Steel service centres and roll-making plants move coils and heavy rolls between halls where no crane reaches. They need a self-propelled rail transfer cart with a V-shaped trough along its deck, led by an operator who walks beside it. It works two shifts in mill dust at 5 to 40 °C. Cranes set the loads down by eye, so a short coil may sit off the middle.

The track has 18 kg/m rails, heads flush with the floor and 1,435 mm apart inside, insulated from it. They carry 36 V AC from a 5 kVA transformer. Each order includes the first 7.5 m of track with its end stops. The plant must be able to change a wheel without stripping the drive. The cart must slow by itself at the track's ends, and survive running into them.

This is a middle-priced product. The maker is a steel fabricator with its own machine shop. Its lathe swings only 300 mm, and the volume pays for no press dies.

| Target | Value |
|---|---|
| Payload; proof load | 10 t; 12 t |
| Rolls held on both sides, without chocks | 1.8 to 2.4 m diameter |
| Smallest coil carried | 1.2 m diameter, 750 mm wide |
| Load off the middle, along the track | up to 300 mm |
| Speed; drive rating | 25 m/min; 1.6 kW |
| Track on one transformer | up to 80 m |
| Body | at most 3.4 x 2.5 m, ledges at most 1.0 m high |
| Clearance over the rail heads | at least 40 mm |
| Cart's mass, craned on M24 hoist rings | at most 4.5 t |
| Emergency stop, full load and speed | within 0.5 m |
| Emergency stop in reach | from both long sides |
| Volume | 60 a year |

# The design

**What the loads come to**

I allow 3.8 t for the cart, so 13.8 t rolls. A coil 300 mm off the middle of a 1,700 mm wheelbase puts 10 × (0.5 + 0.3/1.7) = 6.8 t on one axle. With the cart's share that is 42.5 kN a wheel.

Steady drag at an assumed 1.5% is 13.8 × 9.81 × 0.015 = 2.0 kN. Reaching 25 m/min (0.417 m/s) in 2 s takes another 13.8 × 0.208 = 2.9 kN.

**A trough that loads the girders**

The slopes stand at 34°. A roll then touches at 0.559 of its radius from the centreline: 503 mm for a 1.8 m roll and 671 mm for a 2.4 m one. The box girders lie from 603 to 898 mm, so the largest rolls lie right above them. Ribs under the slopes carry the load down to the girders, and across to them from smaller rolls.

- At 20° the 2.4 m roll would touch at 410 mm, out on the cross beams.
- At 45° it would touch at 849 mm. From the same floor the ledges would then rise to about 1,150 mm, over the limit.

With the floor at 545 mm and the ledges at 890 mm, rolls from about 1.6 to 2.65 m rest on both slopes. Smaller coils lie on the flat floor. A 1.2 m coil can roll about 60 mm to either side before a slope stops it, so it must be chocked in the middle.

Rubber 12 mm thick lines the trough.

**Wheels inside the girders**

The 400 mm wheels reach up through windows in the girders' bottom plates. Girders above the wheels would lift the whole deck by about 60 mm.

The wheel's size comes from the reducer on its axle. The reducer's flange has a radius of 150 mm, which leaves 50 mm over the rails. A 300 mm wheel would leave nothing.

Each girder has two 15 mm webs, 222 mm high. A 10 t load at mid-wheelbase gives 49 × 1.7/4 = 20.8 kN m a girder, or 84 MPa on the webs alone.

The middle cross beam is worse off. A 750 mm coil centred on it puts 400/750 of its weight there, 52 kN. The bare 140 mm channel would see 52.3 × 1.205/4 = 15.8 kN m on 78 cm³, or 202 MPa. The 15 mm deck and the welded ends share that load. I estimate about 115 MPa, to be checked at the proof load.

**Keeping two live rails apart**

The rails are the two poles, and the driven axle joins a wheel on each. Insulating the bearing housings would still short the rails through the axle. So each wheel is split: a live rim is bolted to a dead centre through phenolic rings and bolt sleeves. The rings' sleeves carry 42,500/(178 × 24) = 10 MPa, which is light for laminate.

The split also suits the lathe. The centre is 290 mm across and can be turned. The 438 mm rim can't, so it is cast in 42CrMo4, milled, hardened through and ground.

Current comes off by four sprung brushes, two a rail. A shoe on the rail head would run in the floor's dirt. Mine run on the back of the flange, which never touches the rail.

**An axle in three lengths**

One through axle would trap the reducer between the wheels. I make three lengths joined by two bought gear couplings. The middle length carries the reducer in its own two pillow blocks. With the cart lifted, the wheel's brush holder off, and six coupling bolts and the housings' bolts out, a wheelset drops alone.

Each wheel runs between two 22214 spherical roller bearings, greased and sealed, at about 21 kN each. They turn at only 20 rpm.

**Drive: needed against given**

The 1.6 kW motor at 1,450 rpm needs 72.8:1 for 25 m/min. Two equal stages would need a last wheel of about 145 teeth, 435 mm across at module 3, which would hit the floor. Three stages (29/115, 19/77, 17/77) keep the last wheel to 237 mm.

| | Needed | Given |
|---|---|---|
| Steady pull | 2.0 kN | 690 N m / 0.2 m = 3.45 kN |
| Starting pull | 4.9 kN | 6.9 kN peak |
| Grip, coil 300 mm toward the idle end | 4.9 kN | 50.4 kN × 0.15 = 7.6 kN |

The margin at starting also has to turn the rotor. A rubber-bushed arm 369 mm from the axle holds the reducer against 1,381/0.369 = 3.7 kN.

**Stopping**

A spring-applied 16 N m brake on the motor gives 16 × 72.8/0.2 = 5.8 kN at the rails. A full load stops in 0.417²/(2 × 5.8/13.8) = 0.21 m, plus the brake's delay.

At each end of the track a steel flag trips an inductive switch 600 mm before the buffers, and the 2 s ramp uses 420 mm. If the flag is missed, two polyurethane buffers take 6.4 kJ. The cart brings 1.2 kJ of its own, and about 1.9 kJ with the rotor and a drive that still pushes. The buffers meet the end plate where it closes the box girders.

**Power and cabling**

A cabinet under one side, between the wheels, holds the breaker, rectifier, two contactors, capacitor, speed controller and safety relay on one removable plate. A filter fan carries off about 220 W. At 40 m³/h that is a rise of about 17 K.

Supply cables of 35 mm² run through conduits under the frame, and motor and control cables through rubber-lined loops. The stop buttons' circuits pass through both channels of the safety relay, which opens the contactors and closes the brake.

**How 60 a year is made**

- **Frame:** laser-cut S235 plate and sawn bar, welded. The shoulder plates are bent on the brake. After welding, the frame lies on its back and its eight bearing seats and two drive pads are faced from one zero. Collector brackets would block the cutter, so they are bolted on afterwards.
- **Castings:** housings and caps in ductile iron, the reducer case in cast iron, and wheel rims and centres in steel, all sand-cast. The volume pays for patterns but not for dies.
- **Shafts and gears:** 42CrMo4 shafts are turned and ground. Gears of 16MnCr5 are hobbed, case-hardened and bore-ground.
- **Cabinet:** 2 mm sheet, laser-cut, folded and powder-coated.
- **Bought:** motor, brake, couplings, bearings, switchgear, pendant, rails, stops and buffers.

**Assembly and service**

The frame is welded, machined and painted. Wheelsets go up on their dowels. The drive is lifted between the coupling halves, its blocks are bolted in line, then the couplings are bolted and the torque arm is pinned. Collectors, cabinet and wiring follow, and the linings and the pendant come last. A brush is changed from the back of its holder with its lug on.

**Check against the brief**

| Target | Verdict |
|---|---|
| 10 t; 12 t proof | 10 t met by estimate for a single load, about 115 MPa against a yield of 235; the welds' fatigue over two shifts a day has yet to be worked out; 12 t to be tested |
| Rolls of 1.8 to 2.4 m | met, 1.6 to 2.65 m |
| Coils of 1.2 m, 750 mm wide | met, with chocks that the plant supplies |
| 300 mm off the middle | met: 42.5 kN a wheel bends its 80 mm shaft to 59 MPa, against about 130 that tempered 42CrMo4 endures under a keyed press fit |
| 25 m/min, 1.6 kW | met, 25.0 m/min |
| 80 m of track | not shown: the voltage at the far end has to be worked out from the steel rails' AC impedance, at 87 A and at the 170 A peak, then tested. If the controller's link falls under the motor's 36 V at 87 A, or under 32 V at the peak, the feed must move to the track's middle |
| First 7.5 m of track, insulated, with stops | rails and four stops are drawn; the insulating fastenings to the floor aren't in the model yet |
| Body and ledges | met, 3.0 x 2.2 m (2.22 m over the hanging pendant cord), 890 mm |
| 40 mm clearance | met, 50 mm under the reducer |
| 4.5 t, M24 rings | met, 3.8 t estimated; four sockets flush in the ledges |
| Stop within 0.5 m | 0.21 m plus delay; to be tested |
| Emergency stop, both sides | met: two fixed buttons on each side, on one relay; with the pendant alone, the cabinet side would have no stop for anyone but its holder |
| Wheel change | met, with the cart lifted; the drive stays in place |
| Slowing at the ends, overrun | overrun met by calculation for the cart; slowing, by the flags until the scanners replace them, and the load's hold in a buffer hit to be tested |
| Two shifts, dust, 5 to 40 °C | to be tested: the cabinet's air reaches about 57 °C on the hottest day, and dust may blind the scanners. Before the test, the ratings of capacitor, breaker and fuses at 57 °C must be checked by sum; the capacitor's is given for 45 °C |
| 60 a year | met with casting patterns, without press dies |
| Middle price | not costed; the cart must be priced, scanners included, before release |

I accept these weak spots, except where I say what must change:

- At peak pull the bridge draws about 170 A, or 6.1 kVA, for seconds. That overloads the transformer briefly. This stays open until its voltage drop and its fuses are worked out for such starts.
- The brake's hand release has no catch, so someone must hold it while a dead cart is towed. In return, nobody can leave the brake open by mistake. The release is pulled with a hook from the cart's side, so nobody has to reach under a moving cart.
- The flags stand 45 mm above the floor near the track's ends and can trip people. Flags and stops are bolted to the rails' webs, so the floor must be left open there. The scanners named in the next point must replace the flags, and removable plates that don't conduct must cover the open floor beside the live rails.
- Nothing senses a person in the way. The operator must watch. Each end must get a safety laser scanner that slows and halts the cart before a person, another cart or the track's stops, and leaves it free to back away. Its range follows from the stopping test, doubled for two carts that meet.
- The cart's own ends have no buffers, so two carts on one track would meet steel to steel. That stays open: carts that share a track must get end buffers besides the scanners.
- A buffer hit slows the cart at up to about 0.45 g, by estimate. The trough is open at both ends, so only grip on the rubber keeps an oily coil from sliding. If the buffers threw the cart back as fast as it came, at an assumed grip of only 0.1 the coil would slide (2 × 0.417)²/(2 × 0.1 × 9.81) = 0.35 m. The smallest coil, 300 mm off the middle, lies 0.8 m from the trough's end.

**Open points**

The model below doesn't have these changes yet.

- Sensing a person ahead is missed, and the cart's release waits for the scanners. Their place on the ends, their fields and a circuit that blocks only the way ahead have to be worked out.
- The floor plates can follow with the first track. Their load, their ledge in the floor and the room for the wheel flanges have to be worked out.
- The rails' insulating fastenings must come with the first track. Their pitch and their hold in a buffer hit have to be worked out.
- End buffers must come before two carts share a track. Their place and stroke have to be worked out.

design.py (build123d, millimetres) builds the pieces and their assembly, and ends with product, the parts list, where each made piece names the folder of its shop programs. Its other words: bodies: what moves as one, the first standing still; joins: how the copies of a body hold; joints: a tree, each at 0 in the pose drawn; holds_by: the pair that keeps a setting, or hand, or load; lifts_off: kept on by its weight, or free to be pulled out; stops: copies that meet at the end of a range; couples: gears, screws, belts and cables; cables: drawn only; order: each copy with the way it comes from, and how far; show: about six seconds of the product at work; stands: false if it is held, hung or bolted down; mounted: what a wall, door or bench holds; carries: the load of its use; yearly: how many are made in a year; spec: the ratings, loads, sizes and flows of such a product; drives: what moves each axis; tools: tool points with their payload. Part 1 of 5:

FILE: design.py
"""Rail transfer cart, 10 t, with a lengthwise V-trough, fed with 36 V through its rails.

x runs across the track, y along it, z up. Heights count from the rail heads.
"""
import math

from build123d import *


# ---------------------------------------------------------------- body
LENGTH, WIDTH, PAYLOAD = 3000, 2200, 10000
LEDGE_Z, TROUGH_Z, SKIRT_Z = 890, 545, 365  # ledges, trough floor and lower edge, above the rails
LEDGE_W, SLOPE = 345, 34
SKIN_T, DECK_T, LINING_T = 10, 15, 12  # side and end plates, deck plates, rubber
DECK_BEND_R, FLOOR_W = 25, 320  # inside radius of the deck's bends, plate between the shoulders
EDGE_BREAK = 0.4  # on the cut edges that a hand meets
CREST_X = WIDTH / 2 - LEDGE_W
FOOT_X = CREST_X - (LEDGE_Z - TROUGH_Z) / math.tan(math.radians(SLOPE))
INNER_L, INNER_X = LENGTH - 2 * SKIN_T, WIDTH / 2 - SKIN_T
UNDER_DECK = LINING_T + DECK_T
LINING_SETBACK = DECK_BEND_R * math.tan(math.radians(SLOPE / 2))  # the linings end where the hollow bend begins

# ---------------------------------------------------------------- track and wheels
GAUGE, RAIL_L = 1435, 7500  # one rail length of a track that may run to 80 m
RAIL_H, RAIL_HEAD, RAIL_HEAD_H, RAIL_WEB, RAIL_FOOT = 90, 40, 30, 10, 80  # light rail, 18 kg/m
RAIL_X = (GAUGE + RAIL_HEAD) / 2
TRAVEL = 1750
FEEDER_AT = (2700, -52)  # where the transformer's cable is bolted to the web
STOP_FOOT, STOP_W, STOP_CHEEK, STOP_HEAD = (-100, 330), 64, 12, (180, 16, 180)  # buffer stops: the foot's ends from the head's face, its width, the cheeks, the head
STOP_BOLTS, STOP_BOLT_D = [(-70, -50), (0, -50), (290, -50)], 16  # through the rail's web
BUFFER, BUFFER_STUD = (160, 160), (16, 42)  # two take 6.4 kJ; the loaded cart, with its drive still pushing, brings 1.9 kJ and stops in 76 mm at 0.45 g
SWITCH_LEAD, FLAG_L, FLAG_W, FLAG_T, FLAG_Z = 600, 700, 40, 4, (-70, 45)  # a flag stops the drive so far before the buffers
FLAG_BOLTS, FLAG_BOLT_Z, FLAG_SPACER = 500, -52, (20, 4)  # pitch of its bolts through the web; the spacers' tube
WHEELBASE, WHEEL_D, FLANGE_D = 1700, 400, 438
TREAD_W, FLANGE_T, FLANGE_PLAY, FLANGE_LEAD = 100, 25, 5, 6
RIM_BORE, CENTRE_D, CENTRE_RECESS = 322, 290, 20
RIM_WEB_T, RIM_WEB_BORE, RIM_SEAT_D, FLANGE_R = 25, 190, 306, 5
HUB_D, INSULATOR_T, INSULATOR_D, CLAMP_T = 130, 6, 298, 15
WHEEL_BOLTS, WHEEL_PCD, WHEEL_BOLT_D, WHEEL_BOLT_HOLE, SLEEVE_D = 6, 245, 16, 17, 24
WHEEL_W = TREAD_W + FLANGE_T
WHEEL_X, AXLE_Z = GAUGE / 2 - FLANGE_PLAY - FLANGE_T + WHEEL_W / 2, WHEEL_D / 2
SPIGOT_D = RIM_WEB_BORE - 2 * INSULATOR_T
CLAMPED = RIM_WEB_T / 2 + INSULATOR_T  # from the wheel's middle to the steel on each side

# ---------------------------------------------------------------- wheel bearings
HOUSING_OFFSET, HOUSING_T = 140, 100  # from the wheel's middle; thickness along the axle
HOUSING_W, HOUSING_DROP, HOUSING_R = 240, 115, 80
FOOT_L, FOOT_UNDER, SEAT_H = 480, 70, 118  # feet: length, underside and seat above the axle
FOOT_BOLT_D, FOOT_HOLE, FOOT_SPOT, FOOT_BOLT_PITCH, FOOT_WASHER = 20, 22, 40, (380, 50), (21, 37, 3)
FOOT_DOWEL, FOOT_DOWEL_PITCH, SEAT_THREAD_L = (16, 40), 290, 40
POCKET_AT, POCKET_D, POCKET_DEPTH, POCKET_DRAIN = (90, 80), 52, 78, 7  # cast into the side toward the wheel
CAP_BOSS = (218, 3)  # machined seat of the cap
CAP_D, CAP_T, CAP_BOLTS, CAP_PCD, CAP_BOLT_D, CAP_HOLE = 215, 20, 6, 180, 12, 13.5
CAP_RECESS, CAP_WALL, CAP_THREAD_L = 110, 14, 28
WHEEL_BEARING, WHEEL_SEAL = (70, 125, 31), (80, 100, 10)  # 22214 and DIN 3760: bore, outside, width
AXLE_SEAL, LOCKNUT, CIRCLIP = (70, 90, 10), (70, 92, 15), (67, 2.5, 2.65)  # DIN 3760, KMK 14, DIN 471
SEAL_LIP, BEARING_FLOAT = 6, 3  # metal behind a seal; end float of the inner bearing
NIPPLE_D, NIPPLE_DEPTH, NIPPLE_SPOT, GREASE_WAY, NIPPLE_REACH = 10, 12, 20, 6, 14  # DIN 71412 C, M10x1, on an extension that leaves the coupler room
DRAFT, CAST_STOCK, SPOT_DEPTH = 1, 3, 3.5  # of the sand castings
BEARING_DEPTH = (HOUSING_T + WHEEL_BEARING[2]) / 2
CAP_Z = HOUSING_OFFSET + HOUSING_T / 2
OUTER_SHOULDER, INNER_SHOULDER = CAP_Z - BEARING_DEPTH, BEARING_DEPTH - BEARING_FLOAT - CAP_Z
CIRCLIP_Z, LOCKNUT_Z = INNER_SHOULDER - WHEEL_BEARING[2], OUTER_SHOULDER + WHEEL_BEARING[2]

# ---------------------------------------------------------------- shafts and keys
WHEEL_SEAT, COLLAR_D, COLLAR_L, SHAFT_END_D = 80, 95, 15, 65
SHRINK_FIT, PRESS_FIT, BEARING_FIT, KEY_FIT = 0.07, 0.04, 0.02, 0.02  # s6, r6, m6 and P9
COUPLING_X, COUPLING_L, SHAFT_GAP = 320, 160, 8  # two gear couplings, which pass torque only, join the middle axle to the wheels' shafts
COUPLING_FLANGE, COUPLING_BOLTS, COUPLING_PCD, COUPLING_BOLT = (180, 19), 6, 152, (12, 55)
THREAD_PITCH, THREAD_RELIEF, CENTRE_HOLE = 2, (67, 4), 5.5
KEYWAYS = {6: (6, 3.5, 2.8), 8: (7, 4, 3.3), 10: (8, 5, 3.3), 18: (11, 7, 4.4), 20: (12, 7.5, 4.9), 22: (14, 9, 5.4)}  # DIN 6885, by width: height, depth in shaft and hub
WHEEL_KEY, COUPLING_KEY, OUTPUT_KEY = (22, 90), (18, 63), (20, 50)  # width, length
GEAR_KEY, MOTOR_KEY, BRAKE_KEY = (10, 32), (8, 40), (6, 20)
COUPLING_KEY_OFFSET = (COUPLING_L + SHAFT_GAP) / 4

# ---------------------------------------------------------------- the middle axle's pillow blocks, UCP214: they bear the drive's weight and the torque arm's pull, 4 kN on one at most
BLOCK_X, BLOCK_H, BLOCK_FOOT, BLOCK_BODY = 170, 79.4, (266, 72, 27), (156, 48)  # place, centre height, foot, height and width of the housing
BLOCK_BOLT_PITCH, BLOCK_SLOT, BLOCK_PAD = 210, (30, 25), (280, 80)
INSERT, INSERT_ENDS, INSERT_PLAY = (70, 125, 30), (-30.2, 44.4), 0.03  # UC214 on an h7 seat; the ends of its inner ring
SET_SCREW, SET_SCREW_Z = (12, 12), 32  # two, 120 degrees apart
BEARER, BEARER_WALL, BEARER_R, BEARER_L, BEARER_OFFSET = (100, 50), 5, 8, 500, 100  # box tube under the first two cross beams; its middle from the axle
TUBE_PLUG_HEAD, TUBE_PLUG_L, TUBE_PLUG_RIBS, TUBE_PLUG_SQUEEZE = 4, 14, (4, 8, 12), 0.3  # the plugs in its ends

# ---------------------------------------------------------------- frame
SEAT_T, GIRDER_FLANGE_T, GIRDER_TOP_T, WEB_T, RIB_T = 48, 12, 20, 15, 15
GIRDER_TOP_Z, GIRDER_FOOT_W, WHEEL_WINDOW = 620, 390, (160, 340)
SEAM, TOP_LEDGE = 8, 10  # leg of the girder's fillet welds; the top plate stands so far back on each web, and its seam lies on that ledge
DIAPHRAGM_Y, DIAPHRAGM_HOLE, DIAPHRAGM_SNIPE = (-1120, -580, 580, 1120), 80, 12
BEAMS, BEAM_PITCH, BEAM_H, BEAM_W, BEAM_T = 7, 400, 140, 60, 8  # cross beams and ribs
RIB_TIP_X, RIB_PLAY, NOTCH_PLAY, COPE_R, STRIP_H = 300, 0.5, 1.5, 20, 80
SOCKET_X, SOCKET_W, SOCKET_L, SOCKET_THREAD = 950, 70, 100, (24, 60)  # for M24 swivel hoist rings, flush in the ledges on the end ribs
COVER_D, COVER_SQUEEZE = 80, 0.6  # the rubber cover of a socket, flush in the lining
CONDUIT_D, CONDUIT_WALL, CONDUIT_X, CONDUIT_L, SHORT_CONDUIT_L = 34, 3, 500, 900, 500
LOOP_W, LOOP_T, LOOP_DROP, LOOP_X, STOP_LOOP_X = 76, 6, 60, -440, 190  # cable loops under the beams and the deck, and on the girders
GIRDER_Z = AXLE_Z + SEAT_H + SEAT_T
WEB_Z = GIRDER_Z + GIRDER_FLANGE_T
WEB_H, GIRDER_W = GIRDER_TOP_Z - GIRDER_TOP_T - WEB_Z, 2 * HOUSING_OFFSET + WEB_T
BEAM_L, BEAM_TOP = 2 * WHEEL_X - GIRDER_W, WEB_Z + BEAM_H
BLOCK_PAD_T = WEB_Z - BEARER[1] - AXLE_Z - BLOCK_H
BEAM_Y = [(k - BEAMS // 2) * BEAM_PITCH for k in range(BEAMS)]
STRIP_X = (-FLOOR_W / 2, FLOOR_W / 2, 0)  # grid strips under the two seams and the middle of the trough floor
SOCKET_Y = BEAM_Y[-1] + (RIB_T + SOCKET_W) / 2

# ---------------------------------------------------------------- reducer: z toward the motor, y up, the axle at the origin
STAGES = [(1.5, 29, 115), (2.5, 19, 77), (3, 17, 77)]  # module, pinion's and wheel's teeth
PINION_FACES = [(26, 52), (-48, -8), (-4, 48)]
WHEEL_FACES = [(28, 48), (-46, -10), (0, 46)]
BACKLASH, GEAR_SEAT, OUTPUT_SEAT = 0.12, 36, 75
FIRST_HUB_Z, OUTPUT_HUB_Z = 12, -6  # shoulders that the first and the last wheel stand against
SMALL_BEARING, AXLE_BEARING = (35, 72, 17), (70, 110, 20)  # 6207 and 6014
CASE_ROOM, CASE_WALL, CASE_RADII = 52, 8, (124, 92)  # half the inside width; inside radii at axle and motor
CASE_RIM, CASE_RIM_T, CASE_SCREW_LINE = 26, 16, 18  # joint flange and its screws, from the inside wall
CASE_SCREW_D, CASE_DOWEL_D, CASE_DOWEL_L, CASE_END_PLAY = 8, 8, 20, 0.2
DOWEL_SLOT_L = 10  # the cover sits on one dowel by a hole, and on the other by a slot, H7 across, that points at the hole
PAD_Z, BOSS_Z, AXLE_BOSS_D, SMALL_BOSS_D, ARM_BOSS_D = 80, 88, 140, 96, 56
PLUG_D, PLUG_BOSS_D, PLUGS_AT = 16, 40, [(-201, 76), (-201, -50), (-110, -96)]  # M16x1.5: breather, level glass, drain
PLUG_SEAL = (16.7, 24, 1.5)  # bonded seal
ARM_L, ARM_W, ARM_T, ARM_BUSH, LUG_H = 220, 70, 20, (16, 40, 28), 76  # torque arm, its bushes and lug
MOTOR_FLANGE, MOTOR_SPIGOT, MOTOR_PCD, MOTOR_BOLT_D, MOTOR_SHAFT = (200, 12), (130, 3.5), 165, 10, (24, 50)  # IEC B5 FF165
MOTOR_THREAD_L, ARM_THREAD_L = 24, 29
MOTOR_D, MOTOR_L, MOTOR_TAIL, PINION_HOLE, TERMINAL_BOX = 146, 250, (20, 88), 60, (80, 50, 120)
TERMINAL_BOX_Z, FAN_Z, COWL_Z, COWL_SCREW_Z, END_WASHER = 100, 316, (228, 345), 238, (32, 4)
FAN_HUB, FAN_CLIP, FAN_CLIP_RING, BOX_GLAND_PITCH = (-4, 18), (19, 1.2, 1.3), (2.1, 4), 40  # ends of the hub; DIN 471
FINS, FIN_T, FIN_D, FIN_Z, FAN_D, COWL_T = 24, 3, 186, (30, 245), 165, 1.5  # the cowl sits on the fins' tips, and the air runs between them
BRAKE_D, BRAKE_L, BRAKE_PCD, BRAKE_HUB = 128, 57.4, 112, (34, 20)
BRAKE_HUB_PLAY = 0.2  # the hub lies between the shaft's shoulder and a circlip like the fan's
BRAKE_FLANGE, BRAKE_DISC, BRAKE_PLATE, BRAKE_GAP, BRAKE_SLEEVE = 9, 9, 7, 0.2, 10
LEVER_Z, LEVER_L, LEVER_D, LEVER_SWING, YOKE = 40, 135, 8, 10, (135, 3, 16)  # the brake's hand release; its yoke's bore, wall and width
BRAKE_SWITCH, BRAKE_SWITCH_Z, LEAD_R, LEAD_ANGLES = (23, 14, 26), 26, 82, (75, 105)  # the switch that senses the armature; its lead and the coil's lie between the fins
MOTOR_WATTS, MOTOR_RPM, EFFICIENCY, OVERLOAD = 1600, 1450, 0.9, 2
CENTRES = [m * (pinion + wheel) / 2 for m, pinion, wheel in STAGES]
THIRD_X, SECOND_X, MOTOR_X = -CENTRES[2], -CENTRES[2] - CENTRES[1], -sum(CENTRES)
RATIO = math.prod(wheel / pinion for m, pinion, wheel in STAGES)
AXLE_SEAL_Z = CASE_ROOM + AXLE_BEARING[2] + 2
MOTOR_Y = -WHEELBASE / 2 - MOTOR_X

# ---------------------------------------------------------------- collectors
BRUSH, BRUSH_PLAY, BRUSH_R = (32, 25, 50), 0.3, 195  # width, height, length; it runs at this radius on the flange's back, which never meets the rail
RELIEF_D, RELIEF_INSET = 12, 2.5  # drilled in the corners of the brush's way
HOLDER, HOLDER_OFFSET, HOLDER_GAP, HOLDER_PITCH = (80, 80, 70), 15, 6, 56  # the block's middle lies off the brush's, toward the hanger
TERMINAL_T, TERMINAL_W, HOLDER_THREAD_L, HOLDER_WASHER = 6, 40, 18, (8.4, 16, 1.6)
HANGER_T, HANGER_Z, HANGER_THREAD_L = 10, 110, 26
HANGER_LUG, HANGER_GAP = (40, 20), 10  # the welded lug ends 8 short of the bearing seats' faces; the hanger ends so far under the girder, clear of the lug's seam
HANGER_BOLT_D, HANGER_BOLT_PITCH, HANGER_BOLT_DROP = 10, 40, 25
SWITCH, SWITCH_NUT, SWITCH_GAP, SWITCH_PLATE, SWITCH_OFFSET = (30, 80), (36, 5), 8, (80, 6), 50  # M30 limit switch on a plate under the hanger
LEAD_AT, LEAD_D, LUG_T = (-12.5, 0), 5, 2  # the brush's copper braid of 10 mm2, beside the spring
LEAD_SLOT, LEAD_SLOT_R = 7, 2  # open to the terminal plate's edge, so that a brush is changed with its lug on
BRUSH_LUG_L, BRUSH_LUG_B, BRUSH_LUG_HOLE = 26, 11, 6.4  # the braid's ring terminal, 10 mm2 for M6: length, width and hole
BRUSH_LUG_TUBE, BRUSH_LUG_INNER, BRUSH_LUG_BARREL = 6.8, 4.8, 9  # diameter, bore and length of its barrel
SPRING_D, SPRING_WIRE, SPRING_COILS, SPRING_FREE = 18, 1.4, 6, 44  # about 20 N on the brush
SPRING_FITTED = HOLDER_GAP + HOLDER[2] - BRUSH[2]
HOLDER_BACK = WHEEL_X - WHEEL_W / 2 - HOLDER_GAP - HOLDER[2]
HANGER_X, HANGER_Y = HOLDER_BACK + HOLDER[2] / 2, WHEELBASE / 2 - BRUSH_R - HOLDER_OFFSET - HOLDER[0] / 2
FLAG_Y = HANGER_Y - SWITCH_OFFSET + TRAVEL - SWITCH_LEAD + FLAG_L / 2
FLAG_SPACER_L = RAIL_X - RAIL_WEB / 2 - HANGER_X - FLAG_W / 2

# ---------------------------------------------------------------- cabinet
CABINET_L, CABINET_D, CABINET_FRONT, CABINET_Z = 840, 300, -1000, 70
SHEET_T, SHEET_R, WINDOW_R, EAR_W, EAR_PITCH, CABINET_HANGER = 2, 2, 4, 60, 220, (50, 20)
NICHE_Y, NICHE_Z, OPENING_Y, OPENING_Z = (-377, -150), (178, 320), (0, 375), (95, 268)
GROMMET_AT, GROMMET_HOLE = (-955, 262), 50
PARTITION_Y, PARTITION_GLANDS = -135, [(-885, 180), (-860, 318)]  # pendant cord, supply
GLAND_Z, GLAND_Y, GLAND_D, GLAND_HOLE = 318, [40 + 40 * k for k in range(10)], 20, 20.5  # M20 glands in the back
DOOR_W, DOOR_H, DOOR_DEPTH, DOOR_Z, DOOR_OPEN = 440, 215, 13, 180, 72
DOOR_SWING = 150  # until its edge meets the cabinet
HINGE_Y, HINGE_D, HINGE_L, HINGE_PIN, HINGE_PITCH = -25, 10, 40, 5.5, 140
GASKET_T, GASKET_W, GASKET_WALL, GASKET_INSET = 13, 12, 1.5, 6  # a soft hollow seal, squeezed 2 with about 30 N at the latch
CAM_PLAY, CAM_RAMP = 0.6, (11, 3)  # the ramp on the latch cam's leading edge: run and rise
LATCH_AT, LATCH_PLATE, LATCH_D = 62, (28, 80, 5), 19  # from the door's free edge
METER_AT, METER_FACE, METER_D, METER_SCREWS = 253, (64, 60, 10), 48, (52, 36)
PLATE, PLATE_AT, PLATE_POSTS, POST_L = (510, 210, 4), (135, 187), (486, 180), 20  # mounting plate
CONTROLLER_AT, CONTROLLER, CONTROLLER_HOLES = (-33, -58), (150, 90, 55), (136, 70)
LINE_AT, MAIN_AT, CONTACTOR, CONTACTOR_HOLES = (85, -65), (200, -65), (50, 70, 75), 58  # the two contactors
PRECHARGE_AT, PRECHARGE, PRECHARGE_HOLES = (143, -65), (48, 66, 26), 56
RECTIFIER_AT, RECTIFIER, RECTIFIER_HOLES = (-172, -60), (124, 80, 70), 112  # its heat sink, in the fan's stream
BRIDGE, BRIDGE_STUDS = (94, 54, 30), (60, 30)  # the diode module on the sink
CAPACITOR_AT, CAPACITOR, CAPACITOR_PCD, CAPACITOR_STUDS = (180, 45), (90, 146), 108, 32
DIN_AT, DIN_L, DIN_HOLES, DIN_RAIL = (0, 46), 250, 236, (35, 7.5, 1)  # EN 60715 top-hat rail
BREAKER_AT, MAIN_FUSE_AT, RESISTOR_FUSE_AT, FUSE_AT, CONVERTER_AT, SAFETY_AT = 81.5, 35, 6, -23, -65.5, -101  # along the rail
BREAKER_POLE, MODULE_H, MODULE_ENTRY = 27, 80, 30  # the wires enter the modules' top and bottom faces so far above the plate
BOARD_AT, BOARD, BOARD_HOLES, BOARD_POST = (-190, 35), (116, 96, 2), (106, 86), 10
BOARD_PLUGS = {"motor": (34, 40), "near stop": (10, 40), "far stop": (-10, 40), "beacons": (-30, 40), "limits": (-50, 28), "fan": (-50, 12), "line contactor": (-50, -5),
               "main contactor": (-50, -26), "pendant": (-30, -40), "controller": (8, -40), "supply": (38, -40), "safety outputs": (50, -27), "safety inputs": (50, 0), "thermal": (50, 27)}
FILTER_AT, FILTER, FILTER_FAN, FILTER_SCREWS = (-771, 137), (120, 12), (92, 25), 106  # filter fan in the far end wall
CLINCH_D, CLINCH_HOLE, CLINCH_SHANK, CLINCH_HEAD = 4, 5.4, 0.9, (7.9, 2)  # self-clinching nuts, so that the fan comes off from outside
VENT_AT, VENT, VENT_PITCH, VENTS = (120, 196), (60, 5), (80, 12), (2, 10)  # air outlets in the back, behind the mounting plate
RESISTOR_AT, RESISTOR, RESISTOR_HOLES = (290, 187), (165, 60, 30), 150  # braking resistor, outside on the back, away from the niche
THERMOSTAT = (16, 6)  # the thermal switch on each resistor
CABINET_TOP = GIRDER_Z - CABINET_HANGER[1] - SHEET_T
CABINET_H, CABINET_X, CABINET_BACK = CABINET_TOP - CABINET_Z, CABINET_FRONT + CABINET_D / 2, CABINET_FRONT + CABINET_D
EAR_Y = (CABINET_L + EAR_W) / 2

# ---------------------------------------------------------------- fittings
BEACON_Y, BEACON_D, BEACON_BASE_H, BEACON_LENS_H = 1355, 116, 108, 88
BEACON_PCD, BRACKET_W, BRACKET_T, BEACON_CABLE_HOLE, BEACON_RECESS = 134, 170, 6, 25, 12
BUTTON_AT, BUTTON_PLATE, BUTTON_D = (1355, 750), (160, 4), 22  # emergency stops near both ends of each side
BUTTON_CUP = (140, 4, 30)  # the pipe that sinks each below the side plate's face: outside, wall, length
PENDANT, PENDANT_AT, BOOT_L, CORD_D = (205, 66, 50), (-992, -438), 105, 11
PENDANT_PLACES, PENDANT_PITCH, PENDANT_STOP = 5, 38, 1  # start, emergency stop, slow, reverse, forward
SUPPLY_D, POWER_D, MULTI_D, CONTROL_D, TWIN_D, LINK_D, WIRE_D = 12, 8, 8, 7, 5, 4.5, 3  # cables: 35 mm2, 16 mm2, 6 to 9 cores, 4 x 1 mm2, 2 x 0.75 mm2, 4 mm2 and 1.5 mm2
HEXAGONS = {6: (10, 4), 8: (13, 5.3), 10: (16, 6.4), 12: (18, 7.5), 16: (24, 10), 20: (30, 12.5)}  # ISO 4017: across flats, head
LOCK_NUTS = {5: (8, 4.7, 6.2), 6: (10, 5.2, 7), 10: (16, 8.4, 11.4), 12: (18, 10.8, 14.4), 16: (24, 14.8, 19.6)}  # ISO 7040: across flats, hexagon, height
SOCKETS = {5: (8.5, 4), 6: (10, 5), 8: (13, 6), 10: (16, 8)}  # ISO 4762: head, key
PANS = {3: (5.6, 2.4), 4: (8, 3.1), 5: (9.5, 3.7), 6: (12, 4.6)}  # ISO 7045: head, height
CLEARANCE = {3: 3.4, 4: 4.5, 5: 5.5, 6: 6.6, 8: 9, 10: 11, 12: 13.5, 16: 17.5}
BASE = (Align.CENTER, Align.CENTER, Align.MIN)
HANGING = (Align.CENTER, Align.CENTER, Align.MAX)


# ================================================================ sketches
def polar(radius, angle):
    return radius * math.cos(math.radians(angle)), radius * math.sin(math.radians(angle))


def bolt_circle(d, count, start=0):
    return [polar(d / 2, start + 360 * k / count) for k in range(count)]


def grid(pitch, at=(0, 0)):
    return [(at[0] + i * pitch[0] / 2, at[1] + j * pitch[1] / 2) for i, j in ((-1, -1), (1, -1), (1, 1), (-1, 1))]


def rounded(corners):
    """A polygon; a corner (x, y, r) is rounded."""
    with BuildSketch(mode=Mode.PRIVATE) as sketch:
        Polygon(*[c[:2] for c in corners], align=None)
        for corner in corners:
            if len(corner) == 3:
                fillet(sketch.vertices().sort_by_distance((*corner[:2], 0))[0], corner[2])
    face = sketch.face()
    return face if face.normal_at().Z > 0 else -face


def folded(line, t, r):
    """Section in XZ of a bent sheet: line is one face, the metal lies to its left, r is the inside radius."""
    ways = [math.atan2(b[1] - a[1], b[0] - a[0]) for a, b in zip(line, line[1:])]
    near, far = [], []
    for (x, z), before, after in zip(line, ways[:1] + ways, ways + ways[-1:]):
        turn = math.remainder(after - before, math.tau)
        dx, dz = polar(t / math.cos(turn / 2), math.degrees(before + turn / 2) + 90)
        near.append((x, z, r + t * (turn > 0))[: 3 if turn else 2])
        far.append((x + dx, z + dz, r + t * (turn < 0))[: 3 if turn else 2])
    return Plane.XZ * rounded(near + far[::-1])


def broad_faces(sheet, t):
    """The two sides of a sheet of thickness t."""
    return sheet.faces().filter_by(lambda face: 2 * face.area > t * sum(edge.length for edge in face.edges()))


def cut_edges(sheet, t):
    """Where the sides of a sheet meet its cut faces."""
    sides = broad_faces(sheet, t)
    cut = set((sheet.faces() - sides).edges())
    return sides.edges().filter_by(lambda edge: edge in cut)


def chamfered(profile):
    """Corners (d, z) of a turned section; a corner (d, z, c) is chamfered by c, and (d, z, -r) keeps its radius r."""
    points = []
    for k, (d, z, *c) in enumerate(profile):
        if not c or c[0] < 0:
            points.append((d, z, *[-r for r in c]))
            continue
        for other in (profile[k - 1], profile[(k + 1) % len(profile)]):
            step = c[0] / math.hypot((other[0] - d) / 2, other[1] - z)
            points.append((d + (other[0] - d) * step, z + (other[1] - z) * step))
    return points


def turned(profile):
    """Half section of a piece that is round about Z."""
    return Plane.XZ * rounded([(d / 2, *rest) for d, *rest in chamfered(profile)])


def drafted(d, height, angle=1.5 * DRAFT):
    """The diameter at that height above the parting; negative heights widen it."""
    return d - 2 * height * math.tan(math.radians(angle))


def broken_edge(d, z):
    """Half section of what the edge break takes off a round boss, whose top is d across at the height z."""
    return turned([(d - 2 * EDGE_BREAK, z), (d + EDGE_BREAK, z - 1.5 * EDGE_BREAK), (d + EDGE_BREAK, z)])


def centred(profile):
    """A shaft's section with a 60 degree centre hole in each end."""
    low, high, mouth = profile[0][1], profile[-1][1], 2 * CENTRE_HOLE * math.tan(math.radians(30))
    return [(0, low + CENTRE_HOLE), (mouth, low), *profile[1:-1], (mouth, high), (0, high - CENTRE_HOLE)]


def annulus(bore, outside, low, high, edge=0):
    edge = (edge,) if edge else ()
    return [(bore, low, *edge), (outside, low, *edge), (outside, high, *edge), (bore, high, *edge)]


def keyway(d, key, z, fit=KEY_FIT):
    """Floor of a shaft's keyway, on its +X side."""
    with BuildSketch(Plane((d / 2 - KEYWAYS[key[0]][1], 0, z), x_dir=(0, 0, 1), z_dir=(1, 0, 0)), mode=Mode.PRIVATE) as sketch:
        SlotOverall(key[1], key[0] - fit)
    return sketch.sketch


def hub_keyway(d, key):
    """Section of a hub's keyway, on its +X side."""
    return rounded(grid((d / 2 + KEYWAYS[key[0]][2], key[0]), ((d / 2 + KEYWAYS[key[0]][2]) / 2, 0)))


def tooth_gaps(m, teeth, z):
    """All that lies outside a 20 degree involute gear, at height z; a tooth points along +X."""
    pitch, pressure = m * teeth / 2, math.radians(20)
    base, root, tip = pitch * math.cos(pressure), pitch - 1.25 * m, pitch + 1.1 * m
    involute = lambda a: math.tan(a) - a
    half_gap = lambda r: math.degrees((math.pi * m + 2 * BACKLASH) / (4 * pitch) - involute(pressure) + involute(math.acos(min(base / r, 1))))
    start = max(base, root)
    flank = [(r, half_gap(r)) for r in (start + (tip - start) * share for share in (0, 0.15, 0.4, 0.7, 1))]
    edges, step = [], 360 / teeth
    for k in range(teeth):
        at = lambda r, angle: polar(r, (k + 0.5) * step + angle)
        for side in (-1, 1):
            points = [at(r, side * angle) for r, angle in flank]
            edges.append(Edge.make_spline(points))
            if root < base:
                edges.append(Edge.make_line(at(root, side * half_gap(root)), points[0]))
        edges.append(Edge.make_three_point_arc(at(root, -half_gap(root)), at(root, 0), at(root, half_gap(root))))
        edges.append(Edge.make_line(at(tip, half_gap(tip)), at(tip, step - half_gap(tip))))
    return Pos(0, 0, z) * Face(Wire.make_circle(tip + 1), [Wire(edges)])


def tip_d(stage, wheel):
    return STAGES[stage][0] * (STAGES[stage][1 + wheel] + 2)


def trough(depth):
    """Foot and crest of the +x slope, at a depth under the lining's top."""
    shift = depth * math.tan(math.radians(SLOPE / 2))
    return (FOOT_X + shift, TROUGH_Z - depth), (CREST_X + shift, LEDGE_Z - depth)


def slope_z(x, depth):
    foot = trough(depth)[0]
    return foot[1] + (x - foot[0]) * math.tan(math.radians(SLOPE))


# ================================================================ frame
SHOULDER_LINE = [(FLOOR_W / 2, TROUGH_Z - UNDER_DECK), *trough(UNDER_DECK), (INNER_X, LEDGE_Z - UNDER_DECK)]
LINING_START = trough(LINING_T)[0][0] + polar(LINING_SETBACK, SLOPE)[0]
LINING_LINE = [(LINING_START, slope_z(LINING_START, LINING_T)), trough(LINING_T)[1], (INNER_X, LEDGE_Z - LINING_T)]
BRACKET_L = LENGTH / 2 - SKIN_T - BEAM_Y[-1] + BEAM_W - RIB_T / 2
BRACKET_HOLES = bolt_circle(BEACON_PCD, 3, 90)
LUG_REACH = BEAM_Y[2] - RIB_T / 2 - MOTOR_Y
SOCKET_WINDOW = SOCKET_W + 2 * RIB_PLAY
SOCKET_WINDOWS = [(SOCKET_X, end * (SOCKET_Y + RIB_PLAY)) for end in (-1, 1)]  # one edge lies in the rib's face
COVER_HOLES = [(SOCKET_X, end * SOCKET_Y) for end in (-1, 1)]
DOWEL_X = (-FOOT_DOWEL_PITCH / 2, FOOT_DOWEL_PITCH / 2)
DOWEL_DEPTH = FOOT_DOWEL[1] / 2 + 2
HANGER_HOLES = [(side * HANGER_BOLT_PITCH / 2, GIRDER_Z - HANGER_BOLT_DROP - AXLE_Z) for side in (-1, 1)]
BLOCK_HOLES = [(side * BLOCK_BOLT_PITCH / 2, 0) for side in (-1, 1)]


def make_side_plate():
    with BuildPart() as plate:
        Box(INNER_L, LEDGE_Z - SKIRT_Z, SKIN_T, align=(Align.CENTER, Align.MIN, Align.MIN))
        chamfer(plate.edges().filter_by(Axis.X), EDGE_BREAK)
        with Locations(*[(end * BUTTON_AT[0], BUTTON_AT[1] - SKIRT_Z) for end in (-1, 1)]):
            Hole(BUTTON_CUP[0] / 2 - BUTTON_CUP[1])
        chamfer(plate.edges().filter_by(GeomType.CIRCLE), EDGE_BREAK)
    return plate.part


def make_end_plate():
    foot, crest = trough(0)
    half = [(WIDTH / 2, SKIRT_Z), (WIDTH / 2, LEDGE_Z), (*crest, DECK_BEND_R + UNDER_DECK), (*foot, DECK_BEND_R - LINING_T)]
    with BuildPart() as plate:
        extrude(rounded(half + [(-x, *rest) for x, *rest in half[::-1]]), SKIN_T)
        chamfer(cut_edges(plate, SKIN_T), EDGE_BREAK)
    return plate.part


def make_shoulder_plate():
    with BuildPart() as plate:
        extrude(folded(SHOULDER_LINE, DECK_T, DECK_BEND_R), INNER_L / 2, both=True)
        with BuildSketch(Plane.XY.offset(LEDGE_Z - UNDER_DECK)):
            with Locations(*SOCKET_WINDOWS):
                Rectangle(SOCKET_WINDOW, SOCKET_WINDOW)
        extrude(amount=DECK_T, mode=Mode.SUBTRACT)
    return plate.part


def make_trough_floor():
    with BuildPart() as plate:
        Box(FLOOR_W, INNER_L, DECK_T, align=BASE)
    return plate.part


def make_shoulder_lining():
    with BuildPart() as lining:
        extrude(folded(LINING_LINE, LINING_T, DECK_BEND_R + DECK_T), INNER_L / 2, both=True)
        with Locations(*[(x, y, LEDGE_Z) for x, y in COVER_HOLES]):
            Hole(COVER_D / 2)
    return lining.part


def make_floor_lining():
    with BuildPart() as lining:
        Box(2 * (trough(LINING_T)[0][0] - LINING_SETBACK), INNER_L, LINING_T, align=BASE)
    return lining.part


def make_girder_web():
    with BuildPart() as web:
        Box(INNER_L, WEB_H, WEB_T, align=(Align.CENTER, Align.MIN, Align.MIN))
    return web.part


def make_girder_top():
    with BuildPart() as plate:
        Box(GIRDER_W - 2 * TOP_LEDGE, INNER_L, GIRDER_TOP_T, align=BASE)
    return plate.part


def make_girder_bottom():
    with BuildPart() as plate:
        Box(GIRDER_FOOT_W, INNER_L, GIRDER_FLANGE_T, align=BASE)
        with BuildSketch():
            with GridLocations(0, WHEELBASE, 1, 2):
                RectangleRounded(*WHEEL_WINDOW, 30)
        extrude(amount=GIRDER_FLANGE_T, mode=Mode.SUBTRACT)
        chamfer(cut_edges(plate, GIRDER_FLANGE_T), EDGE_BREAK)
    return plate.part


def make_diaphragm():
    with BuildPart() as plate:
        with BuildSketch() as outline:
            Rectangle(GIRDER_W - 2 * WEB_T, WEB_H)
            chamfer(outline.vertices(), DIAPHRAGM_SNIPE)
            Circle(DIAPHRAGM_HOLE / 2, mode=Mode.SUBTRACT)
        extrude(amount=RIB_T)
    return plate.part


def make_bearing_seat():
    """Faced, tapped and reamed on the welded frame, all eight in one set-up."""
    with BuildPart() as seat:
        Box(FOOT_L, HOUSING_T, SEAT_T, align=HANGING)
        chamfer(seat.edges().group_by(Axis.Z)[0], EDGE_BREAK)
        for places, d, depth in ((grid(FOOT_BOLT_PITCH), FOOT_BOLT_D, SEAT_THREAD_L), ([(x, 0) for x in DOWEL_X], FOOT_DOWEL[0], DOWEL_DEPTH)):
            with Locations(*[(x, y, -SEAT_T) for x, y in places]):
                Cylinder(d / 2, depth, align=BASE, mode=Mode.SUBTRACT)
    return seat.part


def make_drive_bearer():
    with BuildPart() as tube:
        with BuildSketch():
            RectangleRounded(*BEARER, BEARER_R)
            offset(amount=-BEARER_WALL, mode=Mode.SUBTRACT)
        extrude(amount=BEARER_L / 2, both=True)
    return tube.part


def make_bearer_pad():
    """Faced and tapped on the welded frame, in the bearing seats' set-up."""
    with BuildPart() as pad:
        Box(*BLOCK_PAD, BLOCK_PAD_T, align=HANGING)
        with Locations(*[(x, y, -BLOCK_PAD_T) for x, y in BLOCK_HOLES]):
            Cylinder(FOOT_BOLT_D / 2, SEAT_THREAD_L, align=BASE, mode=Mode.SUBTRACT)
    return pad.part


def make_cross_beam():
    with BuildPart() as beam:
        with BuildSketch(Plane.YZ):
            Rectangle(BEAM_H, BEAM_W, align=(Align.CENTER, Align.MIN))
            with Locations((0, BEAM_T)):
                Rectangle(BEAM_H - 2 * BEAM_T, BEAM_W, align=(Align.CENTER, Align.MIN), mode=Mode.SUBTRACT)
        extrude(amount=BEAM_L / 2, both=True)
    return beam.part


def make_grid_strip():
    with BuildPart() as strip:
        with BuildSketch():
            Rectangle(BEAM_PITCH - BEAM_T, STRIP_H, align=(Align.MIN, Align.MAX))
            Rectangle(BEAM_W - BEAM_T + RIB_PLAY, BEAM_T + RIB_PLAY, align=(Align.MIN, Align.MAX), mode=Mode.SUBTRACT)
        extrude(amount=RIB_T)
    return strip.part


def make_shoulder_rib():
    inner, outer, seam = WHEEL_X - GIRDER_W / 2, WHEEL_X + GIRDER_W / 2 + NOTCH_PLAY, WEB_Z + WEB_H + SEAM
    outline = [(RIB_TIP_X, BEAM_TOP), (inner, BEAM_TOP), (inner, GIRDER_TOP_Z), (outer, GIRDER_TOP_Z), (outer, WEB_Z), (INNER_X, WEB_Z),
               (INNER_X, LEDGE_Z - UNDER_DECK), (*trough(UNDER_DECK)[1], DECK_BEND_R), (RIB_TIP_X, slope_z(RIB_TIP_X, UNDER_DECK))]
    with BuildPart() as rib:
        extrude(rounded(outline), RIB_T)
        with Locations((inner, seam), (outer, seam), (outer, WEB_Z)):
            Hole(COPE_R)  # room for the girder's seams
        chamfer(rib.edges().filter_by(Axis.X).group_by(Axis.Y)[0], EDGE_BREAK)
    return rib.part


def make_lifting_socket():
    with BuildPart() as socket:
        Box(SOCKET_W, SOCKET_W, SOCKET_L, align=HANGING)
        Cylinder(SOCKET_THREAD[0] / 2, SOCKET_THREAD[1], align=HANGING, mode=Mode.SUBTRACT)
    return socket.part


def make_socket_cover():
    with BuildPart() as cover:
        Cylinder((COVER_D + COVER_SQUEEZE) / 2, LINING_T, align=BASE)
    return cover.part


def pipe(d, wall, length):
    with BuildPart() as tube:
        Cylinder(d / 2, length)
        Hole(d / 2 - wall)
    return tube.part


def make_conduit():
    return pipe(CONDUIT_D, CONDUIT_WALL, CONDUIT_L)


def make_short_conduit():
    return pipe(CONDUIT_D, CONDUIT_WALL, SHORT_CONDUIT_L)


def make_button_cup():
    return pipe(*BUTTON_CUP)


def make_cable_loop():
    with BuildPart() as loop:
        extrude(rounded([(LOOP_W / 2, LOOP_DROP), (-LOOP_W / 2, LOOP_DROP), (-LOOP_W / 2, -LOOP_W / 2, 30), (LOOP_W / 2, -LOOP_W / 2, 30)]), LOOP_T)
        Hole(GROMMET_HOLE / 2)
    return loop.part


def make_cabinet_hanger():
    with BuildPart() as bar:
        Box(CABINET_D, *CABINET_HANGER, align=HANGING)
        with GridLocations(EAR_PITCH, 0, 2, 1):
            Hole(10 / 2)
    return bar.part


def make_hanger_lug():
    with BuildPart() as lug:
        with Locations((0, GIRDER_Z - AXLE_Z)):
            Box(HOLDER[2], *HANGER_LUG, align=(Align.CENTER, Align.MAX, Align.MIN))
        with Locations(*HANGER_HOLES):
            Hole(CLEARANCE[HANGER_BOLT_D] / 2)
    return lug.part


def make_collector_hanger():
    """It is bolted to its lug once the bearing seats are faced."""
    with BuildPart() as bar:
        with Locations((0, HANGER_Z - AXLE_Z)):
            Box(HOLDER[2], GIRDER_Z - HANGER_GAP - HANGER_Z, HANGER_T, align=(Align.CENTER, Align.MIN, Align.MIN))
        with GridLocations(0, HOLDER_PITCH, 1, 2):
            Hole(CLEARANCE[8] / 2)
        with Locations(*HANGER_HOLES):
            Hole(HANGER_BOLT_D / 2)
    return bar.part


def make_switch_plate():
    with BuildPart() as plate:
        half, back, front = HOLDER[2] / 2, SWITCH_OFFSET, SWITCH_OFFSET - SWITCH_PLATE[0]
        extrude(rounded([(half, back), (-half, back), (-half, front, 15), (half, front, 15)]), SWITCH_PLATE[1])
        Hole(SWITCH[0] / 2 + 0.5)
    return plate.part


def make_beacon_bracket():
    with BuildPart() as plate:
        with Locations((0, BEACON_Y - INNER_L / 2)):
            Box(BRACKET_W, BRACKET_L, BRACKET_T, align=(Align.CENTER, Align.MIN, Align.MIN))
        chamfer(cut_edges(plate, BRACKET_T), EDGE_BREAK)
        Hole(BEACON_CABLE_HOLE / 2)
        with Locations(*BRACKET_HOLES):
            Hole(5 / 2)
    return plate.part


def make_button_plate():
    with BuildPart() as plate:
        with BuildSketch():
            RectangleRounded(BUTTON_PLATE[0], BUTTON_PLATE[0], 8)
            Circle(BUTTON_D / 2 + 0.25, mode=Mode.SUBTRACT)
        extrude(amount=BUTTON_PLATE[1])
    return plate.part


def make_torque_lug():
    nose = ARM_W / 2
    with BuildPart() as lug:
        extrude(rounded([(LUG_REACH, -LUG_H / 2), (LUG_REACH, LUG_H / 2), (-nose, nose, 25), (-nose, -nose, 25)]), ARM_T)
        Hole(CLEARANCE[ARM_BUSH[0]] / 2)
    return lug.part


# ================================================================ wheels, shafts and housings: z outward from the wheel's middle
FACE = WHEEL_W / 2
WEB_LEDGE = RIM_WEB_T / 2 + CAST_STOCK
RIM = [(RIM_WEB_BORE, -RIM_WEB_T / 2), (RIM_SEAT_D, -RIM_WEB_T / 2), (RIM_SEAT_D, -WEB_LEDGE), (RIM_BORE - 4, -WEB_LEDGE, -3), (RIM_BORE, -FACE),
       (FLANGE_D, -FACE, 2), (FLANGE_D, FLANGE_T - FACE, FLANGE_LEAD), (WHEEL_D, FLANGE_T - FACE, -FLANGE_R), (WHEEL_D, FACE, 3),
       (RIM_BORE, FACE), (RIM_BORE - 4, WEB_LEDGE, -3), (RIM_SEAT_D, WEB_LEDGE), (RIM_SEAT_D, RIM_WEB_T / 2), (RIM_WEB_BORE, RIM_WEB_T / 2)]
CENTRE = [(WHEEL_SEAT, -FACE, 2), (HUB_D, -FACE, 2), (HUB_D, -CLAMPED - CLAMP_T), (SPIGOT_D - 0.1, -CLAMPED - CLAMP_T, 1), (SPIGOT_D - 0.1, CLAMPED),
          (CENTRE_D, CLAMPED, 1), (CENTRE_D, FACE - CENTRE_RECESS, 2), (HUB_D + 24, FACE - CENTRE_RECESS), (HUB_D, FACE - CENTRE_RECESS + 12), (HUB_D, FACE, 2), (WHEEL_SEAT, FACE, 2)]
INSULATOR = [(SPIGOT_D, 0, 1), (INSULATOR_D, 0), (INSULATOR_D, INSULATOR_T), (RIM_WEB_BORE - 0.1, INSULATOR_T), (RIM_WEB_BORE - 0.1, CLAMPED - 0.5, 1), (SPIGOT_D, CLAMPED - 0.5, 0.5)]
BOLT_SLEEVE = annulus(WHEEL_BOLT_HOLE, SLEEVE_D - 0.3, -CLAMPED + 0.25, CLAMPED - 0.25, 0.5)
WHEEL_HOLES = bolt_circle(WHEEL_PCD, WHEEL_BOLTS, 30)
JOURNAL, LAND, SHAFT_END = WHEEL_BEARING[0] + BEARING_FIT, WHEEL_BEARING[0] - 0.1, SHAFT_END_D + PRESS_FIT
SHAFT_TIP = LOCKNUT_Z + LOCKNUT[2] + 3
SHAFT_OUTER = [(JOURNAL, CIRCLIP_Z), (JOURNAL, INNER_SHOULDER), (WHEEL_SEAL[0], INNER_SHOULDER, 1.5), (WHEEL_SEAL[0], -FACE - COLLAR_L), (COLLAR_D, -FACE - COLLAR_L, 1),
               (COLLAR_D, -FACE, 1), (WHEEL_SEAT + SHRINK_FIT, -FACE), (WHEEL_SEAT + SHRINK_FIT, FACE - 4), (WHEEL_SEAL[0], FACE), (WHEEL_SEAL[0], OUTER_SHOULDER, 1.5),
               (JOURNAL, OUTER_SHOULDER), (JOURNAL, LOCKNUT_Z - THREAD_RELIEF[1]), (LOCKNUT[0], LOCKNUT_Z), (LOCKNUT[0], SHAFT_TIP, 1.5), (0, SHAFT_TIP)]
SHAFT_GROOVES = [(CIRCLIP[0], CIRCLIP_Z - CIRCLIP[2], CIRCLIP_Z), (THREAD_RELIEF[0], LOCKNUT_Z - THREAD_RELIEF[1], LOCKNUT_Z)]
IDLE_END, DRIVE_END, DRIVE_STEP = CIRCLIP_Z - 10, COUPLING_X + SHAFT_GAP / 2 - WHEEL_X, COUPLING_X + COUPLING_L / 2 - WHEEL_X
IDLE_SHAFT = centred([(0, IDLE_END), (LAND, IDLE_END, 1.5), (LAND, CIRCLIP_Z - CIRCLIP[2]), *SHAFT_OUTER])
DRIVE_SHAFT = centred([(0, DRIVE_END), (SHAFT_END, DRIVE_END, 1.5), (SHAFT_END, DRIVE_STEP), (LAND, DRIVE_STEP, 0.5), (LAND, CIRCLIP_Z - CIRCLIP[2]), *SHAFT_OUTER])
IDLE_KEYWAYS = [(WHEEL_SEAT, WHEEL_KEY, 0)]
DRIVE_KEYWAYS = [*IDLE_KEYWAYS, (SHAFT_END_D, COUPLING_KEY, COUPLING_X + COUPLING_KEY_OFFSET - WHEEL_X)]
HOUSING_BORES = [(WHEEL_BEARING[1], BEARING_DEPTH), (WHEEL_SEAL[1], HOUSING_T - SEAL_LIP), (WHEEL_SEAL[0] + 4, HOUSING_T)]
CAP_HOLES, CAP_SEAT_D = bolt_circle(CAP_PCD, CAP_BOLTS), drafted(*CAP_BOSS, 5 * DRAFT)
FOOT_HOLES = [(x, FOOT_UNDER, z) for x, z in grid(FOOT_BOLT_PITCH, (0, -HOUSING_T / 2))]

FOOT_DOWELS = [(x, SEAT_H, -HOUSING_T / 2) for x in DOWEL_X]
POCKETS = [(side * POCKET_AT[0], POCKET_AT[1]) for side in (-1, 1)]
NIPPLE_AT = (0, SPOT_DEPTH - HOUSING_DROP, -HOUSING_T / 2)


def cap_profile(spigot, inside):
    return [(CAP_RECESS, -spigot), (WHEEL_BEARING[1] - 0.08, -spigot, 1), (WHEEL_BEARING[1] - 0.08, 0), (CAP_D, 0, 1), (CAP_D, CAP_T, 3), *inside,
            (CAP_RECESS - 3, CAP_T - CAP_WALL, -5)]


CAP_SPIGOT = BEARING_DEPTH - WHEEL_BEARING[2]
OUTER_CAP = cap_profile(CAP_SPIGOT, [(0, CAP_T), (0, CAP_T - CAP_WALL)])
INNER_CAP = cap_profile(CAP_SPIGOT - 2 * BEARING_FLOAT, [(0, CAP_T), (0, CAP_T - CAP_WALL)])
OPEN_CAP = cap_profile(CAP_SPIGOT - 2 * BEARING_FLOAT, [(AXLE_SEAL[0] + 4, CAP_T), (AXLE_SEAL[0] + 4, CAP_T - 3), (AXLE_SEAL[1], CAP_T - 3), (AXLE_SEAL[1], CAP_T - CAP_WALL, 0.8)])


def drilled(profile, holes=(), d=0):
    """A turned piece with a circle of through holes."""
    with BuildPart() as piece:
        revolve(turned(profile), Axis.Z)
        if holes:
            with Locations(*holes):
                Hole(d / 2)
    return piece.part


def shaft(profile, keyways, grooves=(), pinion=None):
    with BuildPart() as piece:
        revolve(turned(profile), Axis.Z)
        for d, low, high in grooves:
            revolve(turned(annulus(d, d + 10, low, high)), Axis.Z, mode=Mode.SUBTRACT)
        for d, key, z in keyways:
            extrude(keyway(d, key, z), key[0], mode=Mode.SUBTRACT)
        if pinion is not None:
            low, high = PINION_FACES[pinion]
            extrude(tooth_gaps(*STAGES[pinion][:2], low), high - low, mode=Mode.SUBTRACT)
    return piece.part


def make_wheel_rim():
    return drilled(RIM, WHEEL_HOLES, SLEEVE_D)


def make_wheel_centre():
    with BuildPart() as centre:
        revolve(turned(CENTRE), Axis.Z)
        extrude(hub_keyway(WHEEL_SEAT, WHEEL_KEY), FACE, both=True, mode=Mode.SUBTRACT)
        with Locations(*WHEEL_HOLES):
            Hole(WHEEL_BOLT_D / 2)
    return centre.part


def make_insulating_ring():
    return drilled(INSULATOR, WHEEL_HOLES, SLEEVE_D)


def make_bolt_sleeve():
    return drilled(BOLT_SLEEVE)


def make_clamp_ring():
    return drilled(annulus(SPIGOT_D + 1, CENTRE_D, 0, CLAMP_T), WHEEL_HOLES, CLEARANCE[WHEEL_BOLT_D])


def make_idle_shaft():
    return shaft(IDLE_SHAFT, IDLE_KEYWAYS, SHAFT_GROOVES)


def make_drive_shaft():
    return shaft(DRIVE_SHAFT, DRIVE_KEYWAYS, SHAFT_GROOVES)


def housing_casting(stock=0):
    """The casting without its bore, with stock on the seat, under the feet and at the grease nipple."""
    half = [(HOUSING_W / 2, -HOUSING_DROP, HOUSING_R), (HOUSING_W / 2, FOOT_UNDER - SPOT_DEPTH, 20), (FOOT_L / 2, FOOT_UNDER - SPOT_DEPTH, 6), (FOOT_L / 2, SEAT_H + CAST_STOCK + 2, 3)]
    with BuildPart() as casting:
        extrude(Pos(0, 0, -CAP_BOSS[1]) * -rounded(half + [(-x, y, r) for x, y, r in half[::-1]]), HOUSING_T - CAP_BOSS[1], taper=DRAFT)
        with BuildSketch(Plane.XY.offset(-CAP_BOSS[1])):
            Circle(CAP_BOSS[0] / 2)
        extrude(amount=CAP_BOSS[1] + stock, taper=5 * DRAFT)
        fillet(casting.edges().filter_by(GeomType.CIRCLE).filter_by(lambda edge: abs(edge.radius - CAP_BOSS[0] / 2) < 0.01), 2.5)
        with BuildSketch(Plane.XY.offset(-HOUSING_T)):
            with Locations(*POCKETS):
                Circle(POCKET_D / 2)
        extrude(amount=POCKET_DEPTH, taper=2 * DRAFT, mode=Mode.SUBTRACT)
        fillet(casting.edges().filter_by_position(Axis.Z, POCKET_DEPTH - HOUSING_T - 1, POCKET_DEPTH - HOUSING_T + 1).filter_by(GeomType.CIRCLE), 8)
    return casting.part


def make_bearing_housing():
    with BuildPart() as housing:
        add(housing_casting())
        revolve(broken_edge(CAP_SEAT_D, 0), Axis.Z, mode=Mode.SUBTRACT)
        split(bisect_by=Plane.XZ.offset(-SEAT_H))  # the milled seat
        for d, depth in HOUSING_BORES:
            Cylinder(d / 2, depth, align=HANGING, mode=Mode.SUBTRACT)
        Cone(WHEEL_BEARING[1] / 2, WHEEL_BEARING[1] / 2 + 1, 1, align=HANGING, mode=Mode.SUBTRACT)
        with Locations(*POCKETS):
            Hole(POCKET_DRAIN / 2)
        with Locations(*CAP_HOLES):
            Cylinder(CAP_BOLT_D / 2, CAP_THREAD_L, align=HANGING, mode=Mode.SUBTRACT)
        with Locations(*[Location(hole, (90, 0, 0)) for hole in FOOT_HOLES]):
            Cylinder(FOOT_SPOT / 2, SPOT_DEPTH, align=BASE, mode=Mode.SUBTRACT)
            Cylinder(FOOT_HOLE / 2, SEAT_H - FOOT_UNDER, align=HANGING, mode=Mode.SUBTRACT)
        with Locations(*[Location(hole, (90, 0, 0)) for hole in FOOT_DOWELS]):
            Cylinder(FOOT_DOWEL[0] / 2, DOWEL_DEPTH, align=BASE, mode=Mode.SUBTRACT)
        with Locations(Location(NIPPLE_AT, (90, 0, 0))):  # grease way to the bearing's groove
            Cylinder(NIPPLE_SPOT / 2, SPOT_DEPTH, align=BASE, mode=Mode.SUBTRACT)
            Cylinder(NIPPLE_D / 2, NIPPLE_DEPTH, align=HANGING, mode=Mode.SUBTRACT)
            Cylinder(GREASE_WAY / 2, HOUSING_DROP / 2, align=HANGING, mode=Mode.SUBTRACT)
    return housing.part


def make_outer_cap():
    return drilled(OUTER_CAP, CAP_HOLES, CAP_HOLE)


def make_inner_cap():
    return drilled(INNER_CAP, CAP_HOLES, CAP_HOLE)


def make_open_cap():
    return drilled(OPEN_CAP, CAP_HOLES, CAP_HOLE)


# ================================================================ reducer
SMALL_JOURNAL, SMALL_END = SMALL_BEARING[0] + BEARING_FIT, CASE_ROOM + SMALL_BEARING[2]
AXLE_END, AXLE_STEP, INSERT_SEAT = COUPLING_X - SHAFT_GAP / 2, COUPLING_X - COUPLING_L / 2, INSERT[0] - INSERT_PLAY
AXLE_HALF = [(AXLE_BEARING[0] + BEARING_FIT, CASE_ROOM), (AXLE_BEARING[0] + BEARING_FIT, BOSS_Z), (INSERT_SEAT, BOSS_Z + 4), (INSERT_SEAT, AXLE_STEP, 0.5),
             (SHAFT_END, AXLE_STEP), (SHAFT_END, AXLE_END, 1.5), (0, AXLE_END)]
MIDDLE_AXLE = centred([*[(d, -z, *c) for d, z, *c in AXLE_HALF[::-1]], (80, -CASE_ROOM, 0.5), (80, OUTPUT_HUB_Z), (OUTPUT_SEAT + PRESS_FIT, OUTPUT_HUB_Z),
                       (OUTPUT_SEAT + PRESS_FIT, CASE_ROOM - 0.5, 1), (AXLE_HALF[0][0], CASE_ROOM - 0.5), *AXLE_HALF[1:]])
AXLE_KEYWAYS = [(OUTPUT_SEAT, OUTPUT_KEY, (OUTPUT_HUB_Z + CASE_ROOM) / 2), *[(SHAFT_END_D, COUPLING_KEY, side * (COUPLING_X - COUPLING_KEY_OFFSET)) for side in (-1, 1)]]
SECOND_SHAFT = centred([(0, -SMALL_END), (SMALL_JOURNAL, -SMALL_END, 1), (SMALL_JOURNAL, -CASE_ROOM), (41, -CASE_ROOM), (41, PINION_FACES[1][0]), (tip_d(1, 0), PINION_FACES[1][0], 0.5),
                        (tip_d(1, 0), PINION_FACES[1][1], 0.5), (41, PINION_FACES[1][1]), (41, FIRST_HUB_Z), (GEAR_SEAT + PRESS_FIT, FIRST_HUB_Z), (GEAR_SEAT + PRESS_FIT, CASE_ROOM - 2),
                        (SMALL_JOURNAL, CASE_ROOM - 1), (SMALL_JOURNAL, SMALL_END, 1), (0, SMALL_END)])
THIRD_SHAFT = centred([(0, -SMALL_END), (SMALL_JOURNAL, -SMALL_END, 1), (SMALL_JOURNAL, 1 - CASE_ROOM), (GEAR_SEAT + PRESS_FIT, 2 - CASE_ROOM), (GEAR_SEAT + PRESS_FIT, PINION_FACES[2][0]),
                       (tip_d(2, 0), PINION_FACES[2][0], 0.5), (tip_d(2, 0), PINION_FACES[2][1], 0.5), (42, PINION_FACES[2][1]), (42, CASE_ROOM), (SMALL_JOURNAL, CASE_ROOM),
                       (SMALL_JOURNAL, SMALL_END, 1), (0, SMALL_END)])
SECOND_KEYWAYS = [(GEAR_SEAT, GEAR_KEY, (FIRST_HUB_Z + CASE_ROOM) / 2 - 1)]
THIRD_KEYWAYS = [(GEAR_SEAT, GEAR_KEY, (PINION_FACES[2][0] - CASE_ROOM) / 2)]
MOTOR_PINION = [(MOTOR_SHAFT[0], PINION_FACES[0][0], 0.5), (tip_d(0, 0), PINION_FACES[0][0], 0.5), (tip_d(0, 0), PINION_FACES[0][1], 0.5), (39, PINION_FACES[0][1]),
                (39, PAD_Z, 0.5), (MOTOR_SHAFT[0], PAD_Z, 0.5)]
END_WASHER_PROFILE = annulus(CLEARANCE[8], END_WASHER[0], -END_WASHER[1], 0, 0.3)


def gear_blank(stage, bore, low_hub, high_hub):
    """Section of a wheel with a hub (diameter, end) on each side."""
    low, high = WHEEL_FACES[stage]
    return [(bore, low_hub[1], 0.8), (*low_hub, 0.5), (low_hub[0], low), (tip_d(stage, 1), low, 0.5), (tip_d(stage, 1), high, 0.5), (high_hub[0], high), (*high_hub, 0.5), (bore, high_hub[1], 0.8)]


FIRST_WHEEL = gear_blank(0, GEAR_SEAT, (60, FIRST_HUB_Z), (54, CASE_ROOM))
SECOND_WHEEL = gear_blank(1, GEAR_SEAT, (54, -CASE_ROOM), (60, PINION_FACES[2][0]))
OUTPUT_WHEEL = gear_blank(2, OUTPUT_SEAT, (110, OUTPUT_HUB_Z), (95, CASE_ROOM))
